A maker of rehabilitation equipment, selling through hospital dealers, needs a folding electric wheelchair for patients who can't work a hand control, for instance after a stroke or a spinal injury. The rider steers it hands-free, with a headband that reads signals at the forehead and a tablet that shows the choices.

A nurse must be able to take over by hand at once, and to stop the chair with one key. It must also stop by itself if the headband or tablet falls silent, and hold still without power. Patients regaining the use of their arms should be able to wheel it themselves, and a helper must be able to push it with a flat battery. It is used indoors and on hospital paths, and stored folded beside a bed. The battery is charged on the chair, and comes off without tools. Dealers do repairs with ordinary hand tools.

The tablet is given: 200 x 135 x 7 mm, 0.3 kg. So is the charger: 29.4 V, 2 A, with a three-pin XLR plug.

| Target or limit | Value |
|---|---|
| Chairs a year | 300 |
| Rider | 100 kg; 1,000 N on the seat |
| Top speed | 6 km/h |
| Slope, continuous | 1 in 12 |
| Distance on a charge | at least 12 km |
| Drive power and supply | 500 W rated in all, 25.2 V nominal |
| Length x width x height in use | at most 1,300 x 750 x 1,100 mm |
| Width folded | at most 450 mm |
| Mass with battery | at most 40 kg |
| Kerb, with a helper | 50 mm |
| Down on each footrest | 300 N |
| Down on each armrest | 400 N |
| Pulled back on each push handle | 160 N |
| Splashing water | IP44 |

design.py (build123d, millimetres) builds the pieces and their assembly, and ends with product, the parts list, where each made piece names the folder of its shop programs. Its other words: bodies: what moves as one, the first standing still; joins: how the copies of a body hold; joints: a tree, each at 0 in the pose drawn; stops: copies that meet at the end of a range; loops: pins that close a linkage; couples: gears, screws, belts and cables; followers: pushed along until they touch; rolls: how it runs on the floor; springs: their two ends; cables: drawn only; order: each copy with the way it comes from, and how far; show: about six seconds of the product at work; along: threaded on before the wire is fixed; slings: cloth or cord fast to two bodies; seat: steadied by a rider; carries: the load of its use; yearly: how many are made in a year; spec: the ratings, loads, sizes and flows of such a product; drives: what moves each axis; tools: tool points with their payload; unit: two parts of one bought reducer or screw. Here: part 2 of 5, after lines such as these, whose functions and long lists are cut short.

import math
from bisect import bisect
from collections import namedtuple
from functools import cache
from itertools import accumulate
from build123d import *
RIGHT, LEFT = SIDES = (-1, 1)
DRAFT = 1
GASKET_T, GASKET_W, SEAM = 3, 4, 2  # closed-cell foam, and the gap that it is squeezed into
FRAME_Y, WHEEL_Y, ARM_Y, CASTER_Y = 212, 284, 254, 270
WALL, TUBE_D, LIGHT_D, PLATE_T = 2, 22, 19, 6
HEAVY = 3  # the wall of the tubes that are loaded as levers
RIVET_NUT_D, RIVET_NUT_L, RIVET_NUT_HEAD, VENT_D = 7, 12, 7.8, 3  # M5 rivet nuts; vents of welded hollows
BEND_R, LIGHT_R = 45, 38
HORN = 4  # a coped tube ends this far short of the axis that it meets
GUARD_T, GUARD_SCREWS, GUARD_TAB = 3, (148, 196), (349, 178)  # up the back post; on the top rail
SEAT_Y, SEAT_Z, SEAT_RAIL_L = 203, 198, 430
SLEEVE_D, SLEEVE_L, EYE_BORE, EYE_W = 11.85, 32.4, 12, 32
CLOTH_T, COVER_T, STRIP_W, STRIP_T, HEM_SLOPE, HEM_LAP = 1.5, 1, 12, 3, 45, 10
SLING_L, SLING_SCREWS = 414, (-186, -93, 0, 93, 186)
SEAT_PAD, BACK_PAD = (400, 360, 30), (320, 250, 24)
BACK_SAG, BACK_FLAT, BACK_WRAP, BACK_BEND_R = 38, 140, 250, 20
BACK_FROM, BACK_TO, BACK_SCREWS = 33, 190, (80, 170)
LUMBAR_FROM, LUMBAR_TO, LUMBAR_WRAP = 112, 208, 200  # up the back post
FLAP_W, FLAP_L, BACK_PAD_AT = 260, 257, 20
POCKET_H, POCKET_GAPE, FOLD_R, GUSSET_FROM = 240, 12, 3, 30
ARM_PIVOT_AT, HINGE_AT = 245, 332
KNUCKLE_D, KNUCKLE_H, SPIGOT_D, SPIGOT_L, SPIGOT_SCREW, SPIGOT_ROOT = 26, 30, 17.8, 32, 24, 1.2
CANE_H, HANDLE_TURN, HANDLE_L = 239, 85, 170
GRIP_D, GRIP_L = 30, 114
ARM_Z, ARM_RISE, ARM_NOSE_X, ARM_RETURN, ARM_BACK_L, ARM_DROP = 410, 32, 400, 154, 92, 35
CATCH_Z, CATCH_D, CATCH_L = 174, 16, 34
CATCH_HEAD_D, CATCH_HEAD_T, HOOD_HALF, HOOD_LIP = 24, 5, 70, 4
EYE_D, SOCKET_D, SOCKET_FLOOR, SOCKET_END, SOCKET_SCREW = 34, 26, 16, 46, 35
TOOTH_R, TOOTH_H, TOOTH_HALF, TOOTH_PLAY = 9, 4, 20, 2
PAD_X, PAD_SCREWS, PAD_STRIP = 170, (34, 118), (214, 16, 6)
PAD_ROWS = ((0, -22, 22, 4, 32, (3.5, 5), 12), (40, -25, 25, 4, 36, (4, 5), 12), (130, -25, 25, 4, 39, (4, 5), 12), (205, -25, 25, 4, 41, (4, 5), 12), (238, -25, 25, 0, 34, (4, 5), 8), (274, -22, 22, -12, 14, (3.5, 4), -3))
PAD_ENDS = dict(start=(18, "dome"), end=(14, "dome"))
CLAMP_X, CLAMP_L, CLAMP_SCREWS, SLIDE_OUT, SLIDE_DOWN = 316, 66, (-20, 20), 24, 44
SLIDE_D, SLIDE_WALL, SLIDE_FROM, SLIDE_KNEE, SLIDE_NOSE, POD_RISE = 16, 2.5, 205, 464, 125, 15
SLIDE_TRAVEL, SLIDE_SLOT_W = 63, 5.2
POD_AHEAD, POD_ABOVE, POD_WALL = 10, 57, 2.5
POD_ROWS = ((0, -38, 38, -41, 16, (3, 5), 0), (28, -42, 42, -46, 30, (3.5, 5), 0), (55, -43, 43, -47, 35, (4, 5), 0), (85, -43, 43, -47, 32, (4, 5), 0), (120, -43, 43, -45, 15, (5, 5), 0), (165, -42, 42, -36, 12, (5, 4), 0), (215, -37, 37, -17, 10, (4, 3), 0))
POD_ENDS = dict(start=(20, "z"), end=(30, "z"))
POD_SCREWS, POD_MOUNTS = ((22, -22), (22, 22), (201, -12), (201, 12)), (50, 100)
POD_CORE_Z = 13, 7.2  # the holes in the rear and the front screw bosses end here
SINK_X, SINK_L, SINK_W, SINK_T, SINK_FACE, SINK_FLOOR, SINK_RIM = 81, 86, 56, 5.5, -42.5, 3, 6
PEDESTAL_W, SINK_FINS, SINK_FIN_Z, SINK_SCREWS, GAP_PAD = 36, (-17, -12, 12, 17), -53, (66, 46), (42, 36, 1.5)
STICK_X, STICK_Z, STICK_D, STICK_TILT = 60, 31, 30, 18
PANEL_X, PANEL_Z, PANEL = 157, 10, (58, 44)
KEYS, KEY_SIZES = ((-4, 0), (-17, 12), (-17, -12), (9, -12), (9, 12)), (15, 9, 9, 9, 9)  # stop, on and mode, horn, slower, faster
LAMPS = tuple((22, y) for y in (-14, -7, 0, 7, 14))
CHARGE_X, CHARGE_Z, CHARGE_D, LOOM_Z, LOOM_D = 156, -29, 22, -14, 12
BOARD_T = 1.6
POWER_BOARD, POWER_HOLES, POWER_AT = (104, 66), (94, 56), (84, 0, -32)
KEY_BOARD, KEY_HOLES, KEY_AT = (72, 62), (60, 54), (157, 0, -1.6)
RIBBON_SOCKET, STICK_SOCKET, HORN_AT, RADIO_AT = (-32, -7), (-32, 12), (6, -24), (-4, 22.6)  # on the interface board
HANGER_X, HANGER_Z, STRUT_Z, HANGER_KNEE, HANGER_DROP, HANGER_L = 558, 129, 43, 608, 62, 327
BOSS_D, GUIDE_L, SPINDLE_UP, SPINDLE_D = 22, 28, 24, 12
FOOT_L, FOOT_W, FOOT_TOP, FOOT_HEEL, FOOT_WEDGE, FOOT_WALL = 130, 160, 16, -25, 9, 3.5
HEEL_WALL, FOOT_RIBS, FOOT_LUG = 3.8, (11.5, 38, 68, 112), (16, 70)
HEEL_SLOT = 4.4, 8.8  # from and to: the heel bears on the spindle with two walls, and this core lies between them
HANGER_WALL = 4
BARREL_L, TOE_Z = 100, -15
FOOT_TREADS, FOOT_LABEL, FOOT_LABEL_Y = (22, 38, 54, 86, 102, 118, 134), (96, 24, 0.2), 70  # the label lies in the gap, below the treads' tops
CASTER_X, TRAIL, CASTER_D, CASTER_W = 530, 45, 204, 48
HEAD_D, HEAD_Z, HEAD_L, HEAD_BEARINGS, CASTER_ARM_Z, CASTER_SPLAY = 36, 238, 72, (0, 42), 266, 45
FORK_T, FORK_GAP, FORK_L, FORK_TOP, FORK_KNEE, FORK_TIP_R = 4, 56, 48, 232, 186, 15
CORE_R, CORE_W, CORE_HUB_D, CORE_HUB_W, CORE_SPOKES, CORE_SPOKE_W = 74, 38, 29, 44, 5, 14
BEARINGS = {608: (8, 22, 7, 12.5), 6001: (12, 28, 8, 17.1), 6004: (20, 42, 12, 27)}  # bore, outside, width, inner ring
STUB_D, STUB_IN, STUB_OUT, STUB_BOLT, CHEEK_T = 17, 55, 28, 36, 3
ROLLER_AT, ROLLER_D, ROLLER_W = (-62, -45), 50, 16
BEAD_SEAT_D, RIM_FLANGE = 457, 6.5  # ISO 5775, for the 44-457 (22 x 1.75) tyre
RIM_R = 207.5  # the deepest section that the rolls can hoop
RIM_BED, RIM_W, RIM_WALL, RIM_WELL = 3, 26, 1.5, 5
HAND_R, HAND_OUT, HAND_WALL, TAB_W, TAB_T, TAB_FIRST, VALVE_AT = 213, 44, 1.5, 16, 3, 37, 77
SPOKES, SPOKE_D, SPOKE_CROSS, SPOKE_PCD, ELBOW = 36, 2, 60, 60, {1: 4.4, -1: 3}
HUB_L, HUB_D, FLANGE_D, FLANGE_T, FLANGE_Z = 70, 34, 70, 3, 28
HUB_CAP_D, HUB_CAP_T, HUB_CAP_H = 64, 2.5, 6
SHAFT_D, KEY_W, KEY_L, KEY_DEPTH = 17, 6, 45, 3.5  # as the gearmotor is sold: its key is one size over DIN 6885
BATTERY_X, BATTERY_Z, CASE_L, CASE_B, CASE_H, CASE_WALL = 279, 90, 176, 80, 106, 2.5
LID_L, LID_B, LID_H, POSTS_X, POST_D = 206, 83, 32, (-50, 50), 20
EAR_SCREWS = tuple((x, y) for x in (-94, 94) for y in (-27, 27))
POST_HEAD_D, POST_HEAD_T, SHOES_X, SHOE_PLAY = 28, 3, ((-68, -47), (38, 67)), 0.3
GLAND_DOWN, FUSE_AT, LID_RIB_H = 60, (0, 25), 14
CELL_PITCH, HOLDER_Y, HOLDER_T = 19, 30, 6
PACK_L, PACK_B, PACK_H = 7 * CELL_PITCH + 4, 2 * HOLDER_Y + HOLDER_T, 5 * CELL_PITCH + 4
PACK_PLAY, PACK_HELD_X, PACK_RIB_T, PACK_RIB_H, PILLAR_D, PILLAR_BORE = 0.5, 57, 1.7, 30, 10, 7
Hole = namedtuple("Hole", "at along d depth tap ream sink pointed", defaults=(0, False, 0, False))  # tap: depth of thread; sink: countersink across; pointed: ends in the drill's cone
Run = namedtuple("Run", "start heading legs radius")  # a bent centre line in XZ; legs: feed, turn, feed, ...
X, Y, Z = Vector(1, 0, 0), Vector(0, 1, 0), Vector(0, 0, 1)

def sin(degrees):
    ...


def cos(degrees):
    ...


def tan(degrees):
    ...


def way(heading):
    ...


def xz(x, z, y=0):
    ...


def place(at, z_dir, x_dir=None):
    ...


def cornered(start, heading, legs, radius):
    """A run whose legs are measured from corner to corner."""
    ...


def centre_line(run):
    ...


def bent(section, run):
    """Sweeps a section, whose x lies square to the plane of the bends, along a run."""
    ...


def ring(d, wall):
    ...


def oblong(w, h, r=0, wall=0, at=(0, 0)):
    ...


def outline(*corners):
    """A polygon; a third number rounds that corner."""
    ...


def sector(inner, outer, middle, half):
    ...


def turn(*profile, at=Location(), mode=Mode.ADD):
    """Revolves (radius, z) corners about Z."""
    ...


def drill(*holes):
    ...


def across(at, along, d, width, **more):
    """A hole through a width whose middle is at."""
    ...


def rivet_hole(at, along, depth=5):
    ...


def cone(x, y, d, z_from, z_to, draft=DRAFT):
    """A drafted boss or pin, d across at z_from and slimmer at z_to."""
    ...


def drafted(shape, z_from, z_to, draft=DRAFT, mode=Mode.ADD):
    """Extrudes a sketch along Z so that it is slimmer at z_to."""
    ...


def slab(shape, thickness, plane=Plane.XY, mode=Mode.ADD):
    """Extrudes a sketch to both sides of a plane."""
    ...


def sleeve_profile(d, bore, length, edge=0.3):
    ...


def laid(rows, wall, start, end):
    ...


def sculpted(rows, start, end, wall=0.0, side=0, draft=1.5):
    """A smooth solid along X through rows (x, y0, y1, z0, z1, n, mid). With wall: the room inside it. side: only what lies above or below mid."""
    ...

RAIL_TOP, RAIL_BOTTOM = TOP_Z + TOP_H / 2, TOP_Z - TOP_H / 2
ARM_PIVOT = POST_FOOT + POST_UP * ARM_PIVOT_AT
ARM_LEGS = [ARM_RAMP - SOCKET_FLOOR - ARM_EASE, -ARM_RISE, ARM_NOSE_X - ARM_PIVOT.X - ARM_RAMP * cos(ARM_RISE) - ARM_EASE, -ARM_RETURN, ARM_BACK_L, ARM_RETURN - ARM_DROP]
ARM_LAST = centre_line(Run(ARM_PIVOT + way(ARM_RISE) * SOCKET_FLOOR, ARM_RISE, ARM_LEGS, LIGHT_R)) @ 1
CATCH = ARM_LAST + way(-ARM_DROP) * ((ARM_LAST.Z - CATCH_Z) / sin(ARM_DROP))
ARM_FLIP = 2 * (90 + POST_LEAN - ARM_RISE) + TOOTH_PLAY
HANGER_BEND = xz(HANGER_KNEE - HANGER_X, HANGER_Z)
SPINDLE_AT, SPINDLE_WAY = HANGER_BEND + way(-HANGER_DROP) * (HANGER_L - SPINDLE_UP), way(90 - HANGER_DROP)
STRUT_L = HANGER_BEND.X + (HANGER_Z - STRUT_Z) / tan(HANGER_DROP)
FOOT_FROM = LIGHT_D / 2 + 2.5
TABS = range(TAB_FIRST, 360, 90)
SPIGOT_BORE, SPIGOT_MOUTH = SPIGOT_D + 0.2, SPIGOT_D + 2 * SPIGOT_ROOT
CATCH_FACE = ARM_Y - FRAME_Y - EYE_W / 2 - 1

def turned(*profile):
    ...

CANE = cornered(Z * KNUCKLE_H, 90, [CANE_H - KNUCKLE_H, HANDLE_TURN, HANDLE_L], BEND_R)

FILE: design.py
CANE_HOLES = [Hole(xz(TUBE_D / 2, KNUCKLE_H + SPIGOT_SCREW), -X, 5.5, 2 * WALL), *(rivet_hole(xz(TUBE_D / 2, z), -X) for z in BACK_SCREWS)]
CANE_BORE = Hole(Z * KNUCKLE_H, Z, SPIGOT_BORE, SPIGOT_L + 2, sink=SPIGOT_MOUTH, pointed=True)
HANDLE_END, HANDLE_WAY = Z * CANE_H + way(90 + HANDLE_TURN) * HANDLE_L, way(90 + HANDLE_TURN)


@cache
def make_cane():
    with BuildPart() as cane:
        bent(ring(TUBE_D, HEAVY), CANE)
        drill(CANE_BORE)
        drill(*CANE_HOLES)
    return cane.part


GRIP_BORE = Hole((0, 0, 0), X, TUBE_D - 1.5, GRIP_L)  # stretched onto the handle


@cache
def make_grip():
    """x runs forward from the end of the handle, y up."""
    r = GRIP_D / 2
    with BuildPart() as grip:
        turn((0, -4), (r, -4, 3.5), (r, GRIP_L, 1.5), (0, GRIP_L), at=place((0, 0, 0), X))
        for x, reach, thick in ((4, -12, 12), (GRIP_L - 5, 13, 8)):
            with BuildPart() as lobe:
                with BuildSketch(Plane.YZ.offset(x)):
                    SlotCenterPoint((reach / 2, 0), (0, 0), GRIP_D - 4)
                extrude(amount=thick / 2, both=True)
                fillet(lobe.edges().filter_by(Axis.X, reverse=True), 3)
        for x in range(32, 72, 11):
            add(Pos(x, -2, 0) * Solid.make_torus(r + 3.5, 3, Plane.YZ), mode=Mode.SUBTRACT)
        drill(GRIP_BORE)
    return grip.part


# ---------------------------------------------------------------- upholstery

STRIP_HOLE, HEM_HOLE = 5.5, 10.5
STRIP_TOP = CLOTH_T + STRIP_T
HEM_R = STRIP_TOP / 2
HEM = Run(xz(0, CLOTH_T / 2), 0, [SEAT_Y + STRIP_W / 2, 180, STRIP_W, HEM_SLOPE, (STRIP_T - 0.1 - 2 * HEM_R * (1 - cos(HEM_SLOPE))) / sin(HEM_SLOPE), -HEM_SLOPE, HEM_LAP], HEM_R)


@cache
def make_seat_sling():
    """Each side is turned back and sewn down into a sleeve, so that the cloth pulls on the whole length of its strip."""
    with BuildPart() as half:
        bent(oblong(SLING_L, CLOTH_T), HEM)
    with BuildPart() as sling:
        add([Rot(0, 0, s * 90) * half.part for s in SIDES])
        drill(*(Hole((x, s * SEAT_Y, z), Z, d, CLOTH_T) for x in SLING_SCREWS for s in SIDES for z, d in ((0, STRIP_HOLE), (STRIP_TOP, HEM_HOLE))))
    return sling.part


@cache
def make_sling_strip():
    with BuildPart() as strip:
        with BuildSketch():
            RectangleRounded(SLING_L - 10, STRIP_W, 4)
            with Locations(*((x, 0) for x in SLING_SCREWS)):
                Circle(STRIP_HOLE / 2, mode=Mode.SUBTRACT)
        extrude(amount=STRIP_T)
    return strip.part


WRAP_R = (TUBE_D + CLOTH_T) / 2
WING_SPAN = math.hypot(BACK_SAG, FRAME_Y - BACK_FLAT)
WING_TURN = math.degrees(math.atan2(BACK_SAG, FRAME_Y - BACK_FLAT) - math.asin(WRAP_R / WING_SPAN))
WING_EASE = BACK_BEND_R * tan(WING_TURN / 2)
WING = Run(xz(0, -BACK_SAG), 0, [BACK_FLAT - WING_EASE, WING_TURN, math.sqrt(WING_SPAN**2 - WRAP_R**2) - WING_EASE, BACK_WRAP, 2], (BACK_BEND_R, WRAP_R))
LUMBAR_WING = WING._replace(legs=[*WING.legs[:3], LUMBAR_WRAP, 2])
LUMBAR = LUMBAR_FROM - HINGE_AT, LUMBAR_TO - HINGE_AT
FLAP = Run(xz(-BACK_SAG, BACK_FROM), -90, [FLAP_L, POCKET_GAPE - 180, POCKET_H], FOLD_R)
BACK_SLING_HOLES = [*((z, STRIP_HOLE) for z in BACK_SCREWS), (KNUCKLE_H + SPIGOT_SCREW, 11)]
GUSSET_L = POCKET_H - GUSSET_FROM


def gusset_depth(up):
    """From the middle of the pocket's panel to the seam on the flap, this far up the panel."""
    return (FOLD_R * (1 + cos(POCKET_GAPE)) + up * sin(POCKET_GAPE) - CLOTH_T) / cos(POCKET_GAPE)


@cache
def make_back_sling():
    """One cloth from the seat to the shoulders: wings wrap each cane and each post, and its waist clears the hinges. Its foot folds up into a pocket, whose gussets are sewn to it."""
    hem, wings = centre_line(FLAP), []
    for run, (low, high) in ((WING, (BACK_FROM, BACK_TO)), (LUMBAR_WING, LUMBAR)):
        with BuildPart() as wing:
            bent(oblong(high - low, CLOTH_T), run)
        wings += [place(Z * (low + high) / 2, X, Y * s) * wing.part for s in SIDES]
    with BuildPart() as gusset:
        bent(oblong(GUSSET_L, CLOTH_T), Run(xz(0, 0), 0, [0, 90, gusset_depth(POCKET_H)], FOLD_R))
        slab(outline((-GUSSET_L / 2, -FOLD_R), (GUSSET_L / 2, -FOLD_R), (GUSSET_L / 2, gusset_depth(POCKET_H)), (-GUSSET_L / 2, gusset_depth(GUSSET_FROM))), 4 * FOLD_R, Plane.YZ, Mode.INTERSECT)
    with BuildPart() as sling:
        add(wings)
        bent(oblong(FLAP_W, CLOTH_T), FLAP)
        side = place(hem @ 1 - (hem % 1) * (GUSSET_L / 2) + Y * (FLAP_W / 2), Y.cross(hem % 1), Y) * gusset.part
        add([side, side.mirror(Plane.XZ)])
        drill(*(Hole(xz(TUBE_D, z, s * FRAME_Y), -X, d, TUBE_D) for s in SIDES for z, d in BACK_SLING_HOLES))
        drill(*(Hole(xz(0, at - HINGE_AT, s * FRAME_Y), Y * s, STRIP_HOLE, TUBE_D) for s in SIDES for at in GUARD_SCREWS))
    return sling.part


def pad_body(size, inset):
    length, width, height = size
    with BuildPart() as pad:
        drafted(oblong(length - 2 * inset, width - 2 * inset, 36 - inset), 0, height - inset, 5)
        fillet(pad.faces().sort_by(Axis.Z)[-1].edges(), 14 - inset)
    return pad.part


def pad_cover(size):
    with BuildPart() as cover:
        add(pad_body(size, 0))
        add(pad_body(size, COVER_T), mode=Mode.SUBTRACT)
    return cover.part


@cache
def make_seat_foam():
    return pad_body(SEAT_PAD, COVER_T)


@cache
def make_seat_cover():
    return pad_cover(SEAT_PAD)


@cache
def make_back_foam():
    return pad_body(BACK_PAD, COVER_T)


@cache
def make_back_cover():
    return pad_cover(BACK_PAD)


# ---------------------------------------------------------------- armrest

ARM_TUBE = Run(ARM_PIVOT + way(ARM_RISE) * SOCKET_FLOOR, ARM_RISE, [*ARM_LEGS, (CATCH - ARM_LAST).length - SOCKET_FLOOR], LIGHT_R)
ARM_TUBE_HOLES = [
    *(across(at + way(heading) * SOCKET_SCREW, Y, 2.8, LIGHT_D) for at, heading in ((ARM_PIVOT, ARM_RISE), (CATCH, 180 - ARM_DROP))),
    *(across(xz(PAD_X + x, ARM_Z), -Z, 5.5, LIGHT_D) for x in PAD_SCREWS),
    *(across(xz(CLAMP_X + x, ARM_Z), Y, 5.5, LIGHT_D) for x in CLAMP_SCREWS),
]


@cache
def make_arm_tube():
    with BuildPart() as tube:
        bent(ring(LIGHT_D, HEAVY), ARM_TUBE)
        drill(*ARM_TUBE_HOLES)
    return tube.part


EYE_SOCKET = Hole(X * SOCKET_FLOOR, X, LIGHT_D - 1, SOCKET_END - SOCKET_FLOOR)  # as cast
EYE_HOLES = [
    Hole(X * SOCKET_END, -X, LIGHT_D + 0.1, SOCKET_END - SOCKET_FLOOR),
    across((0, 0, 0), -Z, EYE_BORE, EYE_W, ream=True),
    Hole(xz(SOCKET_SCREW, SOCKET_D / 2), -Z, 3.7, SOCKET_D / 2),
]


def eye_body():
    turn((0, -EYE_W / 2), (EYE_D / 2, -EYE_W / 2, 3), (EYE_D / 2, EYE_W / 2), (0, EYE_W / 2))
    turn((0, 8), (SOCKET_D / 2, 8), (SOCKET_D / 2, SOCKET_END, 1.5), (0, SOCKET_END), at=place((0, 0, 0), X, Y))


@cache
def eye_casting():
    """Ends the armrest at its pivot. The tooth runs in the pivot saddle's notch."""
    with BuildPart() as eye:
        eye_body()
        extrude(Plane.XY.offset(EYE_W / 2) * sector(TOOTH_R, EYE_D / 2 - 0.2, 0, TOOTH_HALF), TOOTH_H)
        drill(EYE_SOCKET)
    return eye.part


@cache
def make_arm_eye():
    with BuildPart() as eye:
        add(eye_casting())
        drill(*EYE_HOLES)
    return eye.part


HOOD_FROM = ARM_Y - FRAME_Y - CATCH_FACE + CATCH_HEAD_T + 0.5
HOOD_TO = HOOD_FROM + HOOD_LIP


@cache
def catch_eye_casting():
    """Ends the armrest at its catch. The hood comes down over the stud, and its lip hooks behind the head."""
    r, neck, head = EYE_D / 2, CATCH_D / 2 + 0.05, CATCH_HEAD_D / 2 + 0.6
    hood = outline((head, EYE_W / 2), (r, EYE_W / 2), (r, HOOD_TO, 1.5), (neck, HOOD_TO), (neck, HOOD_FROM + 1), (neck + 1, HOOD_FROM), (head, HOOD_FROM))
    with BuildPart() as eye:
        eye_body()
        revolve(Rot(0, 0, 90 - HOOD_HALF) * (Plane.XZ * hood), Axis.Z, 2 * HOOD_HALF)
        drill(EYE_SOCKET)
    return eye.part


@cache
def make_right_catch_eye():
    with BuildPart() as eye:
        add(catch_eye_casting())
        drill(*EYE_HOLES)
    return eye.part


@cache
def make_left_catch_eye():
    with BuildPart() as eye:
        add(make_right_catch_eye())
        mirror(about=Plane.XZ, mode=Mode.REPLACE)
    return eye.part


SADDLE_FACE, SADDLE_FOOT = ARM_Y - FRAME_Y - SLEEVE_L / 2, 3
SADDLE_NOTCH = SADDLE_FACE - TOOTH_H
PIVOT_SADDLE_HOLE = Hole(Z * SADDLE_FACE, -Z, 8.2, SADDLE_FACE - SADDLE_FOOT)


@cache
def pivot_saddle_casting():
    """Sits on the back post, which runs along x; the end of its notch stops the raised armrest."""
    r = EYE_D / 2
    with BuildPart() as saddle:
        turn((0, SADDLE_FOOT), (r, SADDLE_FOOT), (r, SADDLE_FACE), (0, SADDLE_FACE))
        extrude(Plane.XY.offset(SADDLE_NOTCH) * sector(TOOTH_R - 0.6, r + 1, 0, (ARM_FLIP + TOOTH_PLAY) / 2 + TOOTH_HALF), TOOTH_H, mode=Mode.SUBTRACT)
        drill(across((0, 0, 0), X, TUBE_D, 2 * EYE_D))
    return saddle.part


@cache
def make_pivot_saddle():
    with BuildPart() as saddle:
        add(pivot_saddle_casting())
        drill(PIVOT_SADDLE_HOLE)
    return saddle.part


PAD_STRIP_X = 119
PAD_STRIP_HOLES = [Hole(xz(x, LIGHT_D / 2), Z, 5, PAD_STRIP[2], PAD_STRIP[2]) for x in PAD_SCREWS]


@cache
def pad_strip_blank():
    with BuildPart() as strip:
        extrude(Plane.XY.offset(LIGHT_D / 2) * oblong(*PAD_STRIP[:2], 4, at=(PAD_STRIP_X, 0)), PAD_STRIP[2])
    return strip.part


@cache
def make_pad_strip():
    with BuildPart() as strip:
        add(pad_strip_blank())
        drill(*PAD_STRIP_HOLES)
    return strip.part


@cache
def pad_groove():
    """The way of the armrest's tube, open downward."""
    nose, r = ARM_NOSE_X - PAD_X, LIGHT_R + LIGHT_D / 2
    with BuildPart() as groove:
        slab(outline((-10, -40), (-10, LIGHT_D / 2), (nose + r, LIGHT_D / 2, r), (nose + r, -40)), LIGHT_D + 1.6, Plane.XZ)
    return groove.part


@cache
def pad_skin():
    with BuildPart() as pad:
        add(sculpted(PAD_ROWS, **PAD_ENDS))
        add(pad_groove(), mode=Mode.SUBTRACT)
    return pad.part


@cache
def make_arm_pad():
    with BuildPart() as pad:
        add(pad_skin())
        add(pad_strip_blank(), mode=Mode.SUBTRACT)
    return pad.part


CLAMP_RING_R, CLAMP_EAR, CLAMP_FOOT, CLAMP_PAD = 13, 18, 17, 15
CLAMP_WALLS = CLAMP_EAR - LIGHT_D / 2, CLAMP_FOOT - SLIDE_D / 2 - 0.2, CLAMP_PAD - SLIDE_D / 2 - 0.2
GUIDE_SCREW = Hole(Vector(SLIDE_OUT - CLAMP_PAD, -SLIDE_DOWN, 0), X, 5, CLAMP_WALLS[2] + 1, CLAMP_WALLS[2])
CLAMP_HOLES = [*(Hole((CLAMP_EAR, 0, z), -X, 5, CLAMP_WALLS[0] + 1, CLAMP_WALLS[0]) for z in CLAMP_SCREWS), Hole((SLIDE_OUT, -SLIDE_DOWN - CLAMP_FOOT, 0), Y, 6, CLAMP_WALLS[1] + 1, CLAMP_WALLS[1]), GUIDE_SCREW]


@cache
def clamp_section():
    """x points outboard from the armrest's tube; the ring takes the pod's slide tube."""
    x, y = SLIDE_OUT, -SLIDE_DOWN
    with BuildSketch() as shape:
        add(outline((7, 4), (CLAMP_EAR, 4, 2), (CLAMP_EAR, -14, 6), (x + 4, y + 10), (x - 10, y + 4), (7, -14, 6)))
        add(oblong(14, CLAMP_FOOT, 2, at=(x, y - CLAMP_FOOT / 2)))
        add(oblong(CLAMP_PAD, 12, 1, at=(x - CLAMP_PAD / 2, y)))
        with Locations((x, y)):
            Circle(CLAMP_RING_R)
            Circle(SLIDE_D / 2 + 0.2, mode=Mode.SUBTRACT)
        Circle(LIGHT_D / 2, mode=Mode.SUBTRACT)
    return shape.sketch


@cache
def make_arm_clamp():
    with BuildPart() as clamp:
        slab(clamp_section(), CLAMP_L)
        drill(*CLAMP_HOLES)
    return clamp.part


# ---------------------------------------------------------------- control pod

SLIDE_TUBE = cornered(X * (SLIDE_FROM - SLIDE_KNEE), 0, [SLIDE_KNEE - SLIDE_FROM, POD_RISE, SLIDE_NOSE], LIGHT_R)
SLIDE_SLOT = Plane((CLAMP_X - SLIDE_KNEE - SLIDE_TRAVEL / 2, SLIDE_D / 2, 0), X, Y)
SLIDE_TUBE_HOLES = [across(way(POD_RISE) * (POD_AHEAD + x), way(POD_RISE - 90), 5.5, SLIDE_D) for x in POD_MOUNTS]


@cache
def make_slide_tube():
    """The clamp's guide screw runs in the slot on its inboard side: it keeps the pod upright, and ends the travel."""
    with BuildPart() as tube:
        bent(ring(SLIDE_D, SLIDE_WALL), SLIDE_TUBE)
        with BuildSketch(SLIDE_SLOT):
            SlotCenterToCenter(SLIDE_TRAVEL, SLIDE_SLOT_W)
        extrude(amount=-SLIDE_D / 2, mode=Mode.SUBTRACT)
        drill(*SLIDE_TUBE_HOLES)
    return tube.part


def corners(size, at=(0, 0)):
    return [(at[0] + i * size[0] / 2, at[1] + j * size[1] / 2) for i in SIDES for j in SIDES]


def prism(shape, z_from, z_to, draft=DRAFT):
    with BuildPart() as body:
        drafted(shape, z_from, z_to, draft)
    return body.part.solid()


def pin(x, y, d, z_from, z_to):
    return Solid.make_cylinder(d / 2, abs(z_to - z_from), Plane((x, y, min(z_from, z_to))))


@cache
def pod_body(side, wall=0.0):
    with BuildPart() as body:
        add(sculpted(POD_ROWS, **POD_ENDS, wall=wall, side=side))
        if side < 0:
            extrude(POD_REAR.offset(wall) * oblong(70, 90), -10, mode=Mode.SUBTRACT)
    return body.part


SCREW_SEAT, PILOT, MOUNT_FACE = -4, 1, SLIDE_D / 2 - POD_ABOVE
POD_REAR = Plane(xz(2, LOOM_Z), Y, way(3))  # the flat round the grommet
SOUND_VENT = KEY_AT[0] + HORN_AT[0], HORN_AT[1], -29
SINK_SPOTS, SINK_TOP = corners(SINK_SCREWS, (SINK_X, 0)), POWER_AT[2] - GAP_PAD[2]
GAP_PAD_X = SINK_X + (SINK_L - GAP_PAD[0]) / 2 - SINK_RIM


def notch_outline(grow):
    r = LOOM_D / 2 + 2 + grow
    return outline((-r, -r, r - 0.5), (r, -r, r - 0.5), (r + 0.8, 2 - LOOM_Z), (-r - 0.8, 2 - LOOM_Z))


@cache
def loom_notch():
    with BuildPart() as notch:
        extrude(POD_REAR * notch_outline(0), 2 * POD_WALL)
        split(bisect_by=Plane.XY, keep=Keep.BOTTOM)
    return notch.part


def pod_pilots():
    """The top's screw bosses reach across the seam into the base's: they locate it, and set the gasket's squeeze."""
    return [cone(x, y, 6.6, 0, -SEAM - PILOT, 2) for x, y in POD_SCREWS]


def pod_screw_cores():
    return [cone(x, y, 2.4, -SEAM - PILOT, POD_CORE_Z[x > STICK_X], 0.6) for x, y in POD_SCREWS]


@cache
def pod_top_features():
    """What stands inside the shell, what is cored from inside, and what is cut from outside."""
    panel = lambda grow: oblong(PANEL[0] + 2 * grow, PANEL[1] + 2 * grow, 6 + grow, at=(PANEL_X, 0))
    inside = [
        cone(STICK_X, 0, 46, 40, STICK_Z - 3, 3),
        prism(panel(2), 22, PANEL_Z - POD_WALL, 3),
        *(cone(x, y, 7.6, 40, 0, 0.6) for x, y in POD_SCREWS),
        *(cone(x, y, 5.6, 24, KEY_AT[2] + BOARD_T, 0.6) for x, y in corners(KEY_HOLES, KEY_AT)),
    ]
    cored = [pin(x, y, 1.75, 0, 6) for x, y in corners(KEY_HOLES, KEY_AT)]
    outside = [
        cone(STICK_X, 0, 42, 41, STICK_Z, 5),
        prism(panel(1), 22, PANEL_Z, 5),
        pin(STICK_X, 0, STICK_D + 0.4, STICK_Z - 3, STICK_Z + 1),
        *(pin(PANEL_X + x, y, d + 0.6, PANEL_Z - POD_WALL, PANEL_Z + 1) for (x, y), d in zip(KEYS, KEY_SIZES)),
        *(pin(PANEL_X + x, y, 3, PANEL_Z - POD_WALL, PANEL_Z + 1) for x, y in LAMPS),
    ]
    return inside, cored, outside


@cache
def pod_base_features():
    seat = lambda grow: oblong(SINK_L + 2 * grow, SINK_W + 2 * grow, grow, at=(SINK_X, 0))
    floor = SINK_FACE + SINK_FLOOR
    inside = [
        cone(*SOUND_VENT[:2], 12, -42, SOUND_VENT[2], 3),
        cone(CHARGE_X, 0, 38, -50, CHARGE_Z + 3, 3),
        *(cone(x, y, 12.4, -50, 0, 1) for x, y in POD_SCREWS),
        *(cone(x, y, 6.8, -50, POWER_AT[2], 1) for x, y in corners(POWER_HOLES, POWER_AT)),
        prism(seat(4.5), -50, floor, 3),
    ]
    cored = [*(cone(x, y, 2.4, POWER_AT[2], POWER_AT[2] - 8, 0.6) for x, y in corners(POWER_HOLES, POWER_AT)), *(cone(x, y, 7.2, 0, -PILOT, 15) for x, y in POD_SCREWS)]
    outside = [
        cone(CHARGE_X, 0, 35, -50, CHARGE_Z, 5),
        pin(CHARGE_X, 0, CHARGE_D + 0.4, CHARGE_Z - 1, CHARGE_Z + 3),
        cone(*SOUND_VENT[:2], 5, -42, SOUND_VENT[2]),
        *(cone(x, y, 8, -50, SCREW_SEAT, 0.8) for x, y in POD_SCREWS),
        *(pin(x, y, 3.2, SCREW_SEAT - 1, -PILOT) for x, y in POD_SCREWS),
        prism(seat(1.5), -50, SINK_FACE, 3),
        prism(oblong(SINK_L - 2 * SINK_RIM + 1, PEDESTAL_W + 1, 0.6, at=(SINK_X, 0)), SINK_FACE - 1, floor),
        *(pin(x, y, 4.5, SINK_FACE - 1, floor) for x, y in SINK_SPOTS),
    ]
    return inside, cored, outside


@cache
def pod_room(side):
    inside, cored, _ = pod_top_features() if side > 0 else pod_base_features()
    with BuildPart() as room:
        add(pod_body(side, POD_WALL))
        add(inside, mode=Mode.SUBTRACT)
        add(cored)
    return room.part


@cache
def pod_skin(side):
    with BuildPart() as skin:
        add(pod_body(side))
        add((pod_top_features() if side > 0 else pod_base_features())[2], mode=Mode.SUBTRACT)
    return skin.part


@cache
def make_pod_top():
    with BuildPart() as shell:
        add(pod_skin(1))
        add(pod_room(1), mode=Mode.SUBTRACT)
        add(pod_pilots())
        add(pod_screw_cores(), mode=Mode.SUBTRACT)
    return shell.part


@cache
def make_pod_base():
    with BuildPart() as shell:
        add(pod_skin(-1))
        add(pod_room(-1), mode=Mode.SUBTRACT)
        add(loom_notch(), mode=Mode.SUBTRACT)
    return shell.part


@cache
def make_pod_gasket():
    with BuildPart() as gasket:
        with BuildSketch():
            for inset, mode in ((0, Mode.ADD), (GASKET_W, Mode.SUBTRACT)):
                left = [(x, y) for x, _, y, *_ in laid(POD_ROWS, inset, **POD_ENDS)]
                with BuildLine():
                    for s in SIDES:
                        Spline(*((x, s * y) for x, y in left))
                    for x, y in (left[0], left[-1]):
                        Line((x, -y), (x, y))
                make_face(mode=mode)
        extrude(amount=GASKET_T / 2, both=True)
    return gasket.part


SINK_HOLES = [
    *(Hole(xz(x, MOUNT_FACE - 1), Z, 5, top - MOUNT_FACE + 1, top - MOUNT_FACE + 1) for x, top in zip(POD_MOUNTS, (SINK_FACE + SINK_FLOOR, SINK_TOP))),
    *(Hole((x, y, SINK_FACE), -Z, 4, SINK_T, SINK_T) for x, y in SINK_SPOTS),
]


@cache
def sink_section():
    """Carries the pod on its tube; the pedestal rises through the pod's floor and takes the heat of the motor bridges."""
    low = SINK_FACE - SINK_T
    with BuildSketch() as shape:
        add(oblong(SINK_W, SINK_T, 1, at=(0, SINK_FACE - SINK_T / 2)))
        add(oblong(PEDESTAL_W, SINK_TOP - low, 1, at=(0, (SINK_TOP + low) / 2)))
        for y, thick in (*((y, 2) for y in SINK_FINS), (0, SLIDE_D + 1)):
            add(oblong(thick, SINK_FACE - SINK_FIN_Z, 0.8, at=(y, (SINK_FACE + SINK_FIN_Z) / 2)))
        with Locations((0, -POD_ABOVE)):
            Circle(SLIDE_D / 2, mode=Mode.SUBTRACT)
    return shape.sketch


SINK_ENDS = [SINK_X + e * SINK_L / 2 for e in SIDES]
SINK_STEPS = (GAP_PAD_X - GAP_PAD[0] / 2, SINK_ENDS[0], SINK_FACE + SINK_FLOOR), *((end - e * SINK_RIM, end, SINK_FACE) for e, end in zip(SIDES, SINK_ENDS))  # shoulder, open end, floor


@cache
def make_pod_sink():
    """The pedestal is cut down under the relay's and the battery plug's pins, and away at both ends, where the plate seals on the pod."""
    with BuildPart() as sink:
        slab(sink_section(), SINK_L, Plane.YZ.offset(SINK_X))
        for shoulder, end, floor in SINK_STEPS:
            slab(outline((shoulder, floor), (end, floor), (end, SINK_TOP), (shoulder, SINK_TOP)), SINK_W, Plane.XZ, Mode.SUBTRACT)
        drill(*SINK_HOLES)
    return sink.part


KEYPAD_T, SWITCH_H, SKIRT_T, KEYPAD_SQUEEZE = 1.2, 2.25, 1.8, 0.4
KEYPAD_DROP = PANEL_Z - POD_WALL - KEY_AT[2] - BOARD_T


@cache
def make_keypad():
    """The mat is also the gauge's window. Its skirt stands on the board, bridges the radio module, and presses a sealing bead against the panel all round."""
    length, width = PANEL[0] - 2, PANEL[1] - 2
    with BuildPart() as pad:
        drafted(oblong(length, width, 6), 0, -KEYPAD_DROP)
        drafted(oblong(length - 2 * SKIRT_T, width - 2 * SKIRT_T, 6 - SKIRT_T), -KEYPAD_DROP, -KEYPAD_T, mode=Mode.SUBTRACT)
        drafted(oblong(12, 16, at=RADIO_AT), -KEYPAD_DROP, 2.6 - KEYPAD_DROP, 3, Mode.SUBTRACT)
        extrude(oblong(length - 1, width - 1, 5.5, 0.8), KEYPAD_SQUEEZE)
        for (x, y), d in zip(KEYS, KEY_SIZES):
            turn((0, 0), (d / 2, 0), (d / 2 - 0.2, 4.2, 1.5), (0, 4.2), at=Pos(x, y))
            add(cone(x, y, 4.5, -KEYPAD_T, SWITCH_H - KEYPAD_DROP, 5))
    return pad.part


def bare_board(size, holes, d, thickness=BOARD_T):
    with BuildPart() as board:
        with BuildSketch():
            RectangleRounded(*size, 3)
            with Locations(*holes):
                Circle(d / 2, mode=Mode.SUBTRACT)
        extrude(amount=thickness)
    return board.part


@cache
def make_power_board():
    return bare_board(POWER_BOARD, corners(POWER_HOLES), 3.2)


@cache
def make_interface_board():
    return bare_board(KEY_BOARD, corners(KEY_HOLES), 2.7)


# ---------------------------------------------------------------- footrest

HANGER_TUBE = cornered(xz(HORN + 2, HANGER_Z), 0, [HANGER_BEND.X - HORN - 2, -HANGER_DROP, HANGER_L], LIGHT_R)
HANGER_COPE = across(Z * HANGER_Z, -Z, BOSS_D, 2 * LIGHT_D)
HANGER_HOLE = across(SPINDLE_AT, SPINDLE_WAY, SPINDLE_D, LIGHT_D, ream=True)


@cache
def make_hanger_tube():
    with BuildPart() as tube:
        bent(ring(LIGHT_D, HANGER_WALL), HANGER_TUBE)
        drill(HANGER_COPE, HANGER_HOLE)
    return tube.part


STRUT_COPES = [across((0, 0, 0), -Z, BOSS_D, 2 * LIGHT_D), across(X * STRUT_L, way(-HANGER_DROP), LIGHT_D, 3 * LIGHT_D)]
STRUT_VENT = Hole(xz(STRUT_L / 2, -LIGHT_D / 2), Z, VENT_D, 2 * WALL)


@cache
def make_hanger_strut():
    with BuildPart() as tube:
        extrude(Plane.YZ.offset(HORN + 2) * ring(LIGHT_D, WALL), STRUT_L + LIGHT_D)
        split(bisect_by=Plane(X * (STRUT_L - HORN), z_dir=-SPINDLE_WAY))
        drill(*STRUT_COPES, STRUT_VENT)
    return tube.part


HANGER_BOSS = sleeve_profile(BOSS_D, EYE_BORE, EYE_W, 0.6)
BOSS_HOLE = Hole(Z * 0, Z, EYE_BORE, EYE_W, ream=True)


@cache
def make_hanger_boss():
    return turned(*HANGER_BOSS)


GUIDE_BOSS = sleeve_profile(BOSS_D, EYE_BORE, GUIDE_L, 0.6)
GUIDE_HOLE = Hole(Z * 0, Z, EYE_BORE, GUIDE_L, ream=True)


@cache
def make_guide_boss():
    """The hanger's upper boss floats on its sleeve; the lower one alone sets the height."""
    return turned(*GUIDE_BOSS)


SPINDLE_END, SPINDLE_RUN = FOOT_FROM + BARREL_L + 0.7, SPINDLE_D / 2 - 0.05
SPINDLE_PROFILE = (
    (0, -LIGHT_D / 2 - 3), (8, -LIGHT_D / 2 - 3), (9, -LIGHT_D / 2 - 2), (9, -LIGHT_D / 2), (SPINDLE_D / 2 + 0.02, -LIGHT_D / 2),
    (SPINDLE_D / 2 + 0.02, LIGHT_D / 2), (SPINDLE_RUN, LIGHT_D / 2 + 1), (SPINDLE_RUN, SPINDLE_END - 0.5), (SPINDLE_RUN - 0.5, SPINDLE_END), (0, SPINDLE_END),
)
SPINDLE_HOLE = Hole(Z * SPINDLE_END, -Z, 6, 18, 14)


@cache
def make_footplate_spindle():
    """Knurled where it is pressed through the hanger."""
    with BuildPart() as spindle:
        turn(*SPINDLE_PROFILE)
        drill(SPINDLE_HOLE)
    return spindle.part


FOOT_PARTING = Plane((0, -FOOT_TOP, FOOT_HEEL), X, (0, -sin(FOOT_WEDGE), cos(FOOT_WEDGE)))
FOOT_HOLE = Hole(X * -1, X, SPINDLE_D + 0.2, FOOT_L + 2)

def toe_step():
    return prism(oblong(FOOT_L, FOOT_W, at=(BARREL_L + 3 + FOOT_L / 2, 0)), 2 * FOOT_HEEL, TOE_Z)


@cache
def footplate_moulding():
    """Turns about x; y points inboard. The buttress along its heel cups the hanger, and stops on it at both ends of the swing."""
    low, rib, flare, stop = FOOT_HEEL - 1, 2.4, (-11 - FOOT_HEEL) * tan(DRAFT), LIGHT_D / 2
    columns = (HEEL_WALL, 50 - rib / 2), (50 + rib / 2, BARREL_L - 3.1), (BARREL_L - 0.3, FOOT_L - 3)
    with BuildPart() as plate:
        drafted(outline((-flare, -FOOT_TOP), (FOOT_L, -FOOT_TOP), (FOOT_L, FOOT_W, 28), (-flare, FOOT_W, 28)), low, FOOT_TOP)
        fillet(plate.faces().sort_by(Axis.Z)[-1].edges().sort_by(Axis.Y)[0], 13)
        drafted(outline((1, stop - 1.5), (-FOOT_LUG[0], stop - 1.5), (-FOOT_LUG[0], stop + 7.5), (1, FOOT_LUG[1])), low, -stop, 0.6)
        add(cone(-FOOT_FROM, 0, LIGHT_D + 0.3, -stop, low, 0.6), mode=Mode.SUBTRACT)
        drafted(outline((0, stop + 2.6, 1.5), (3 - FOOT_LUG[0], stop + 4.2, 2), (0, FOOT_LUG[1] - 15, 1.5)), low, -stop - 3.8, mode=Mode.SUBTRACT)
        for x0, x1 in columns:
            rows = -FOOT_TOP + FOOT_WALL - 0.3, *(FOOT_RIBS if x1 < BARREL_L else FOOT_RIBS[1:]), FOOT_W - FOOT_WALL + rib
            for y0, y1 in zip(rows, rows[1:]):
                rounds = [24 if y1 == rows[-1] and x in (columns[0][0], columns[-1][1]) else 2 for x in (x1, x0)]
                cores = (HEEL_SLOT, (HEEL_SLOT[1] + HEEL_WALL, x1)) if (x0, y0) == (HEEL_WALL, rows[0]) else ((x0, x1),)
                with BuildPart(mode=Mode.SUBTRACT):
                    for rear, front in cores:
                        drafted(outline((rear, y0, 2), (front, y0, 2), (front, y1 - rib, rounds[0]), (rear, y1 - rib, rounds[1])), low, FOOT_TOP - FOOT_WALL, 0.6)
                    if y0 == rows[0]:
                        slab(outline((y0 - 0.5, low), (y1, low), (y1, FOOT_TOP - FOOT_WALL + 0.5), (y0 - 0.5, FOOT_TOP - FOOT_WALL + 0.5, 11)), 2 * FOOT_L, Plane.YZ, Mode.INTERSECT)
        add(toe_step(), mode=Mode.SUBTRACT)
        split(bisect_by=FOOT_PARTING)
        for y in FOOT_TREADS:
            drafted(oblong(FOOT_L - 30, 4, 1.9, at=(FOOT_L / 2, y)), FOOT_TOP, FOOT_TOP + 1, 10)
    return plate.part


@cache
def make_right_footplate():
    with BuildPart() as plate:
        add(footplate_moulding())
        drill(FOOT_HOLE)
    return plate.part


@cache
def make_left_footplate():
    with BuildPart() as plate:
        add(make_right_footplate())
        mirror(about=Plane.XZ, mode=Mode.REPLACE)
    return plate.part


# ---------------------------------------------------------------- caster and anti-tip

FORK_HOLE, FORK_AXLE_HOLE = 12.3, 8.3


def fork_leg():
    """The side of the fork, in x and height."""
    tip, half = Vector(-TRAIL, CASTER_D / 2), FORK_L / 2
    ends = []
    for corner, sense in ((Vector(half, FORK_KNEE), -1), (Vector(-half, FORK_TOP - 14), 1)):
        reach = corner - tip
        ends.append(tip + reach.normalized().rotate(Axis.Z, sense * math.degrees(math.acos(FORK_TIP_R / reach.length))) * FORK_TIP_R)
    with BuildSketch() as leg:
        add(outline((-half, FORK_TOP), (-half, FORK_TOP - 14), tuple(ends[1])[:2], tuple(ends[0])[:2], (half, FORK_KNEE, 30), (half, FORK_TOP)))
        with Locations(tip):
            Circle(FORK_TIP_R)
            Circle(FORK_AXLE_HOLE / 2, mode=Mode.SUBTRACT)
    return leg.sketch


@cache
def make_caster_fork():
    with BuildPart() as fork:
        slab(oblong(FORK_GAP + 2 * FORK_T, 2 * FORK_TOP, 2 * FORK_T, FORK_T), 4 * TRAIL, Plane.YZ)
        slab(fork_leg(), 2 * FORK_GAP, Plane.XZ, Mode.INTERSECT)
        drill(Hole(Z * FORK_TOP, -Z, FORK_HOLE, FORK_T))
    return fork.part


STEM_AF, STEM_COLLAR, STEM_SEAT = 19, 4.5, HEAD_Z - FORK_TOP + HEAD_BEARINGS[1] + BEARINGS[6001][2]
STEM_FOOT, STEM_TOP = -20, STEM_SEAT + 14
STEM_LOWER = (0, STEM_FOOT), (5, STEM_FOOT), (6, STEM_FOOT + 1), (6, 0)
STEM_UPPER = (8, STEM_COLLAR), (8, HEAD_Z - FORK_TOP), (6, HEAD_Z - FORK_TOP), (6, STEM_SEAT - 3.5), (5, STEM_SEAT - 2.5), (5, STEM_TOP - 1), (4, STEM_TOP), (0, STEM_TOP)


@cache
def make_caster_stem():
    """M12 through the fork's crown, 12 mm bearing seat, M10 on top."""
    with BuildPart() as stem:
        turn(*STEM_LOWER, (8, 0), *STEM_UPPER)
        with BuildSketch():
            RegularPolygon(STEM_AF / 2, 6, major_radius=False)
        extrude(amount=STEM_COLLAR)
    return stem.part


STEM_SPACER = sleeve_profile(16, 12.2, HEAD_BEARINGS[1] - BEARINGS[6001][2])
HUB_SPACER = sleeve_profile(12, 8.2, CORE_HUB_W - 2 * BEARINGS[608][2])
FORK_SPACER = sleeve_profile(12, 8.2, (FORK_GAP - CORE_HUB_W) / 2)


@cache
def make_stem_spacer():
    return turned(*STEM_SPACER)


@cache
def make_hub_spacer():
    return turned(*HUB_SPACER)


@cache
def make_fork_spacer():
    return turned(*FORK_SPACER)


CORE_EDGE, CORE_RIM, BEAD_H, TYRE_STRETCH = CORE_R - CORE_W / 2 * tan(2), 3.4, 3, 1.6
CORE_BEAD = (CORE_EDGE, CORE_W / 2), (CORE_R, 1.5), (CORE_R + BEAD_H, 1.3), (CORE_R + BEAD_H, -1.3), (CORE_R, -1.5), (CORE_EDGE, -CORE_W / 2)


def core_bay(angle):
    """The recess between two spokes of the caster wheel."""
    half, outer = 180 / CORE_SPOKES, CORE_R - CORE_RIM
    apex = CORE_SPOKE_W / 2 / sin(half)
    with BuildSketch() as bay:
        add(ring(2 * outer, outer - CORE_HUB_D / 2 + 0.2))
        add(outline((apex, 0), *((apex + 2 * outer * cos(half), s * 2 * outer * sin(half)) for s in SIDES)), mode=Mode.INTERSECT)
        fillet(bay.vertices(), 1.5)
    return bay.sketch.rotate(Axis.Z, angle)


CORE_SEAT, BORING_STOCK = BEARINGS[608][1] - 0.08, 0.6
CORE_SEATS = [Hole(Z * (s * CORE_HUB_W / 2), Z * -s, CORE_SEAT, BEARINGS[608][2]) for s in SIDES]


@cache
def caster_wheel_moulding():
    """Two 608 bearings stop on five ribs; the bead keeps the solid tyre on."""
    seat, width = CORE_SEAT - BORING_STOCK, BEARINGS[608][2]
    hub, half = CORE_HUB_D / 2, CORE_HUB_W / 2
    groove = oblong(CORE_R - CORE_RIM - hub + 0.2, CORE_SPOKE_W - 5.2, 2, at=((CORE_R - CORE_RIM + hub - 0.2) / 2, 0))
    stop = oblong(2.6, 2.4, at=(seat / 2 - 0.3, 0))
    with BuildPart() as wheel:
        bore = [(seat / 2 + 0.1, half), (seat / 2, half - width)]
        turn((seat / 2 - 0.16, 0), *bore[::-1], (hub - 0.6, half), (hub - 0.4, CORE_W / 2), *CORE_BEAD, (hub - 0.4, -CORE_W / 2), (hub - 0.6, -half), *((r, -z) for r, z in bore))
        for k in range(CORE_SPOKES):
            angle = 90 + k * 360 / CORE_SPOKES
            for s in SIDES:
                for recess in (core_bay(angle + 180 / CORE_SPOKES), groove.rotate(Axis.Z, angle)):
                    drafted(recess, s * CORE_W / 2, s * 1.3, mode=Mode.SUBTRACT)
                drafted(stop.rotate(Axis.Z, angle), 0, s * (half - width), 0.6)
    return wheel.part


@cache
def make_caster_wheel():
    with BuildPart() as wheel:
        add(caster_wheel_moulding())
        drill(*CORE_SEATS)
    return wheel.part


STUB_HOLE = across(X * STUB_BOLT, -Z, 5.5, STUB_D)


@cache
def make_tip_stub():
    with BuildPart() as stub:
        extrude(Plane.YZ.offset(-STUB_OUT) * ring(STUB_D, WALL), STUB_IN + STUB_OUT)
        drill(STUB_HOLE)
    return stub.part


@cache
def make_tip_cheek():
    x, y = ROLLER_AT
    with BuildPart() as cheek:
        with BuildSketch():
            add(outline((-1, 7, 2), (-STUB_OUT - 6, 7, 10), (x - 14, y - 1, 9), (x + 1, y - 15, 9), (-1, -10, 4)))
            with Locations(ROLLER_AT):
                Circle(6.3 / 2, mode=Mode.SUBTRACT)
        extrude(amount=CHEEK_T / 2, both=True)
    return cheek.part


TIP_ROLLER = sleeve_profile(ROLLER_D, 6.3, ROLLER_W, 2.5)


@cache
def make_tip_roller():
    return turned(*TIP_ROLLER)


# ---------------------------------------------------------------- rear wheel

HUB_FLANGES = [(s * FLANGE_Z - FLANGE_T / 2, s * FLANGE_Z + FLANGE_T / 2) for s in SIDES]
HUB_NOSE_D, HUB_NOSE = 40, HUB_L / 2
HUB_OUTSIDE = (
    (HUB_D / 2 - 1, -HUB_L / 2), (HUB_D / 2, 1 - HUB_L / 2),
    *((r, z) for low, high in HUB_FLANGES for r, z in ((HUB_D / 2, low), (FLANGE_D / 2, low), (FLANGE_D / 2, high), (HUB_D / 2 if low < 0 else HUB_NOSE_D / 2, high))),
    (HUB_NOSE_D / 2, HUB_NOSE - 2), (HUB_NOSE_D / 2 - 2, HUB_NOSE),
)
KEYWAY_W, KEYWAY_TO = KEY_W + 0.06, SHAFT_D / 2 + KEY_W - KEY_DEPTH + 0.3
Spoke = namedtuple("Spoke", "hub elbow seat along outer")


def lacing(k):
    """Spoke k, three-cross: its hole in the flange, the side of its elbow, its seat in the rim and its direction."""
    flange, outer = (1, -1)[k % 2], (1, -1)[k // 2 % 2]
    angle = TAB_FIRST + (k + 0.5) * 360 / SPOKES
    hub = Vector(SPOKE_PCD / 2, 0, flange * FLANGE_Z).rotate(Axis.Z, angle + outer * SPOKE_CROSS)
    seat = Vector(RIM_R + RIM_BED - 1, 0, 0).rotate(Axis.Z, angle)
    elbow = Z * (flange * outer)
    return Spoke(hub, elbow, seat, (seat - hub - elbow * ELBOW[outer]).normalized(), outer)


LACING = [lacing(k) for k in range(SPOKES)]
HUB_HOLES = [across(spoke.hub, -Z * math.copysign(1, spoke.hub.Z), 2.5, FLANGE_T) for spoke in LACING]


@cache
def make_hub():
    """Bore and keyway for the drive's 17 mm shaft and 6 mm key."""
    with BuildPart() as hub:
        turn((SHAFT_D / 2, -HUB_L / 2), *HUB_OUTSIDE, (SHAFT_D / 2, HUB_NOSE))
        slab(oblong(KEYWAY_TO, KEYWAY_W, at=(KEYWAY_TO / 2, 0)), HUB_L, mode=Mode.SUBTRACT)
        drill(*HUB_HOLES)
    return hub.part


HUB_CAP = (5.25, 0), (HUB_CAP_D / 2, 0), (HUB_CAP_D / 2, HUB_CAP_H - 1.5), (HUB_CAP_D / 2 - 1.5, HUB_CAP_H), (HUB_CAP_D / 2 - 4, HUB_CAP_H), (HUB_CAP_D / 2 - 7, HUB_CAP_T), (5.25, HUB_CAP_T)


@cache
def make_hub_cap():
    """The bright dish under the wheel's nut."""
    return turned(*HUB_CAP)


RIM_SEAT_R, BEAD_Z = BEAD_SEAT_D / 2, RIM_W / 2 - 1.8
RIM_TOP_R, WELL_R = RIM_SEAT_R + RIM_FLANGE, RIM_SEAT_R - RIM_WELL
RIM_HALF = (RIM_R, 9), (RIM_R + 3, 12), (RIM_R + 9, RIM_W / 2), (RIM_TOP_R, RIM_W / 2), (RIM_TOP_R, BEAD_Z), (RIM_SEAT_R, BEAD_Z), (RIM_SEAT_R, 8), (WELL_R, 7)
HOLLOW_HALF = (RIM_R + RIM_BED, 8.6), (RIM_R + 4.5, 10.6), (RIM_R + 9, RIM_W / 2 - RIM_WALL), (RIM_SEAT_R - RIM_WALL, RIM_W / 2 - RIM_WALL), (RIM_SEAT_R - RIM_WALL, 9.2), (WELL_R - RIM_WALL, 8.2)
RIM_SECTION, RIM_HOLLOW = ((*half, *((r, -z) for r, z in half[::-1])) for half in (RIM_HALF, HOLLOW_HALF))
NIPPLE_D, NIPPLE_HEAD, NIPPLE_HOLE = 4, 6.4, 4.3


def radial(angle, d, depth=WELL_R - RIM_R):
    out = X.rotate(Axis.Z, angle)
    return Hole(out * (WELL_R + 1), -out, d, depth + 2)


RIM_PORTS = [*(radial(angle, 10.5, RIM_WALL) for angle in TABS), *(Hole(spoke.seat + spoke.along * (WELL_R - RIM_R), -spoke.along, 7.5, 5) for spoke in LACING)]
RIM_HOLES = [*(radial(angle, 5.5) for angle in TABS), radial(VALVE_AT, 8.5), *(Hole(spoke.seat + spoke.along, -spoke.along, NIPPLE_HOLE, RIM_BED + 2, sink=NIPPLE_D + 2) for spoke in LACING)]


@cache
def make_rim():
    """Double-walled; the nipples and the hand rim's screws go in through ports in the well."""
    with BuildPart() as rim:
        turn(*RIM_SECTION)
        turn(*RIM_HOLLOW, mode=Mode.SUBTRACT)
        drill(*RIM_PORTS)
        drill(*RIM_HOLES)
    return rim.part


HAND_VENT = Hole(X * (HAND_R - LIGHT_D / 2), X, VENT_D, 2 * HAND_WALL)


@cache
def make_hand_rim():
    with BuildPart() as hoop:
        Torus(HAND_R, LIGHT_D / 2)
        Torus(HAND_R, LIGHT_D / 2 - HAND_WALL, mode=Mode.SUBTRACT)
        drill(HAND_VENT)
    return hoop.part


TAB_R = math.sqrt(RIM_R**2 - (TAB_W / 2) ** 2)
TAB_END = HAND_OUT - math.sqrt((LIGHT_D / 2) ** 2 - (HAND_R - RIM_R) ** 2)


@cache
def make_rim_tab():
    with BuildPart() as tab:
        with BuildSketch():
            add(outline((-10, -TAB_W / 2, 3), (TAB_END, -TAB_W / 2), (TAB_END, TAB_W / 2), (-10, TAB_W / 2, 3)))
            Circle(5.5 / 2, mode=Mode.SUBTRACT)
        extrude(amount=TAB_T)
    return tab.part


# ---------------------------------------------------------------- battery

EAR_T_CASE, FLOOR_Z = 3.5, CASE_WALL - CASE_H
CASE_HOLES = [Hole((x, y, 0), -Z, 3.8, EAR_T_CASE) for x, y in EAR_SCREWS]
GLAND_HOLE = Hole(xz(GLAND_DOWN * tan(DRAFT) - CASE_L / 2, -GLAND_DOWN), way(DRAFT), 16.2, 2 * CASE_WALL)


def pilot_seats():
    return [cone(x, y, 7.7, 0, -PILOT, 15) for x, y in EAR_SCREWS]


@cache
def pack_ribs():
    """Two ribs on each wall of the case stand against the cell pack's holders."""
    top = FLOOR_Z + PACK_RIB_H
    with BuildPart() as ribs:
        for s in SIDES:
            drafted(oblong(CASE_L, PACK_RIB_T, at=(0, s * HOLDER_Y)), FLOOR_Z, top, 0.6)
            drafted(oblong(PACK_RIB_T, CASE_B, at=(s * PACK_HELD_X, 0)), FLOOR_Z, top, 0.6)
        drafted(oblong(PACK_L + 2 * PACK_PLAY, PACK_B + 2 * PACK_PLAY), top, FLOOR_Z, 0.6, Mode.SUBTRACT)
    return ribs.part


@cache
def case_moulding():
    with BuildPart() as case:
        drafted(oblong(CASE_L, CASE_B, 9), 0, -CASE_H)
        fillet(case.faces().sort_by(Axis.Z)[0].edges(), 5)
        drafted(oblong(LID_L, LID_B, 10), 0, -EAR_T_CASE)
        for s in SIDES:
            for y in (-15, 15):  # gussets under the ears
                loft([Plane.XY.offset(z) * oblong(reach, thick, at=(s * (CASE_L / 2 - 1.5 + reach / 2), y)) for z, reach, thick in ((-EAR_T_CASE, 15, 2.2), (-30, 1.5, 1.5))])
            for x in range(-62, -20, 9):  # grip ribs on the sides
                loft([Plane.XY.offset(z) * oblong(thick, reach, at=(x, s * (CASE_B / 2 - 1.5 + reach / 2))) for z, reach, thick in ((-EAR_T_CASE, 2.7, 2.4), (-36, 1.6, 1.6))])
        with BuildPart(mode=Mode.SUBTRACT) as room:
            drafted(oblong(CASE_L - 2 * CASE_WALL, CASE_B - 2 * CASE_WALL, 9 - CASE_WALL), 0, FLOOR_Z)
            fillet(room.faces().sort_by(Axis.Z)[0].edges(), 5 - CASE_WALL)
            add(pack_ribs(), mode=Mode.SUBTRACT)
        add(pilot_seats(), mode=Mode.SUBTRACT)
        drill(*CASE_HOLES)
    return case.part


@cache
def make_battery_case():
    with BuildPart() as case:
        add(case_moulding())
        drill(GLAND_HOLE)
    return case.part


@cache
def make_lid_gasket():
    """It also covers the ears, and grips the lid's screw bosses."""
    with BuildPart() as gasket:
        with BuildSketch():
            RectangleRounded(LID_L, LID_B, 10)
            RectangleRounded(CASE_L - 2 * CASE_WALL, LID_B - 2 * GASKET_W, 6, mode=Mode.SUBTRACT)
            with Locations(*EAR_SCREWS):
                Circle(3, mode=Mode.SUBTRACT)
        extrude(amount=GASKET_T / 2, both=True)
    return gasket.part


POST_GAP = RAIL_BOTTOM - BATTERY_Z - LID_H
NOSE_TOP = LID_H + POST_GAP - 1
NOSE_FOOT = NOSE_TOP - EYE_W
FUSE_HOLE = Hole((*FUSE_AT, LID_H), -Z, 16.2, CASE_WALL)
PILLARS, PILLAR_FOOT = corners((2 * PACK_HELD_X, 2 * HOLDER_Y)), FLOOR_Z - SEAM + PACK_H + PACK_PLAY


def shoe_way(width, height, end=POSTS_X[1] + POST_HEAD_D / 2):
    """The way of the posts along the top of the lid, up to the front shoe's stop."""
    return Solid.make_box(LID_L, width + 2 * SHOE_PLAY, height + SHOE_PLAY, Plane((end - LID_L, -width / 2 - SHOE_PLAY, LID_H)))


def shoe_grooves():
    """Under the lips; they run out on both sides of the stop."""
    return shoe_way(POST_HEAD_D, POST_HEAD_T, LID_L / 2) - shoe_way(POST_D, POST_HEAD_T, LID_L / 2)
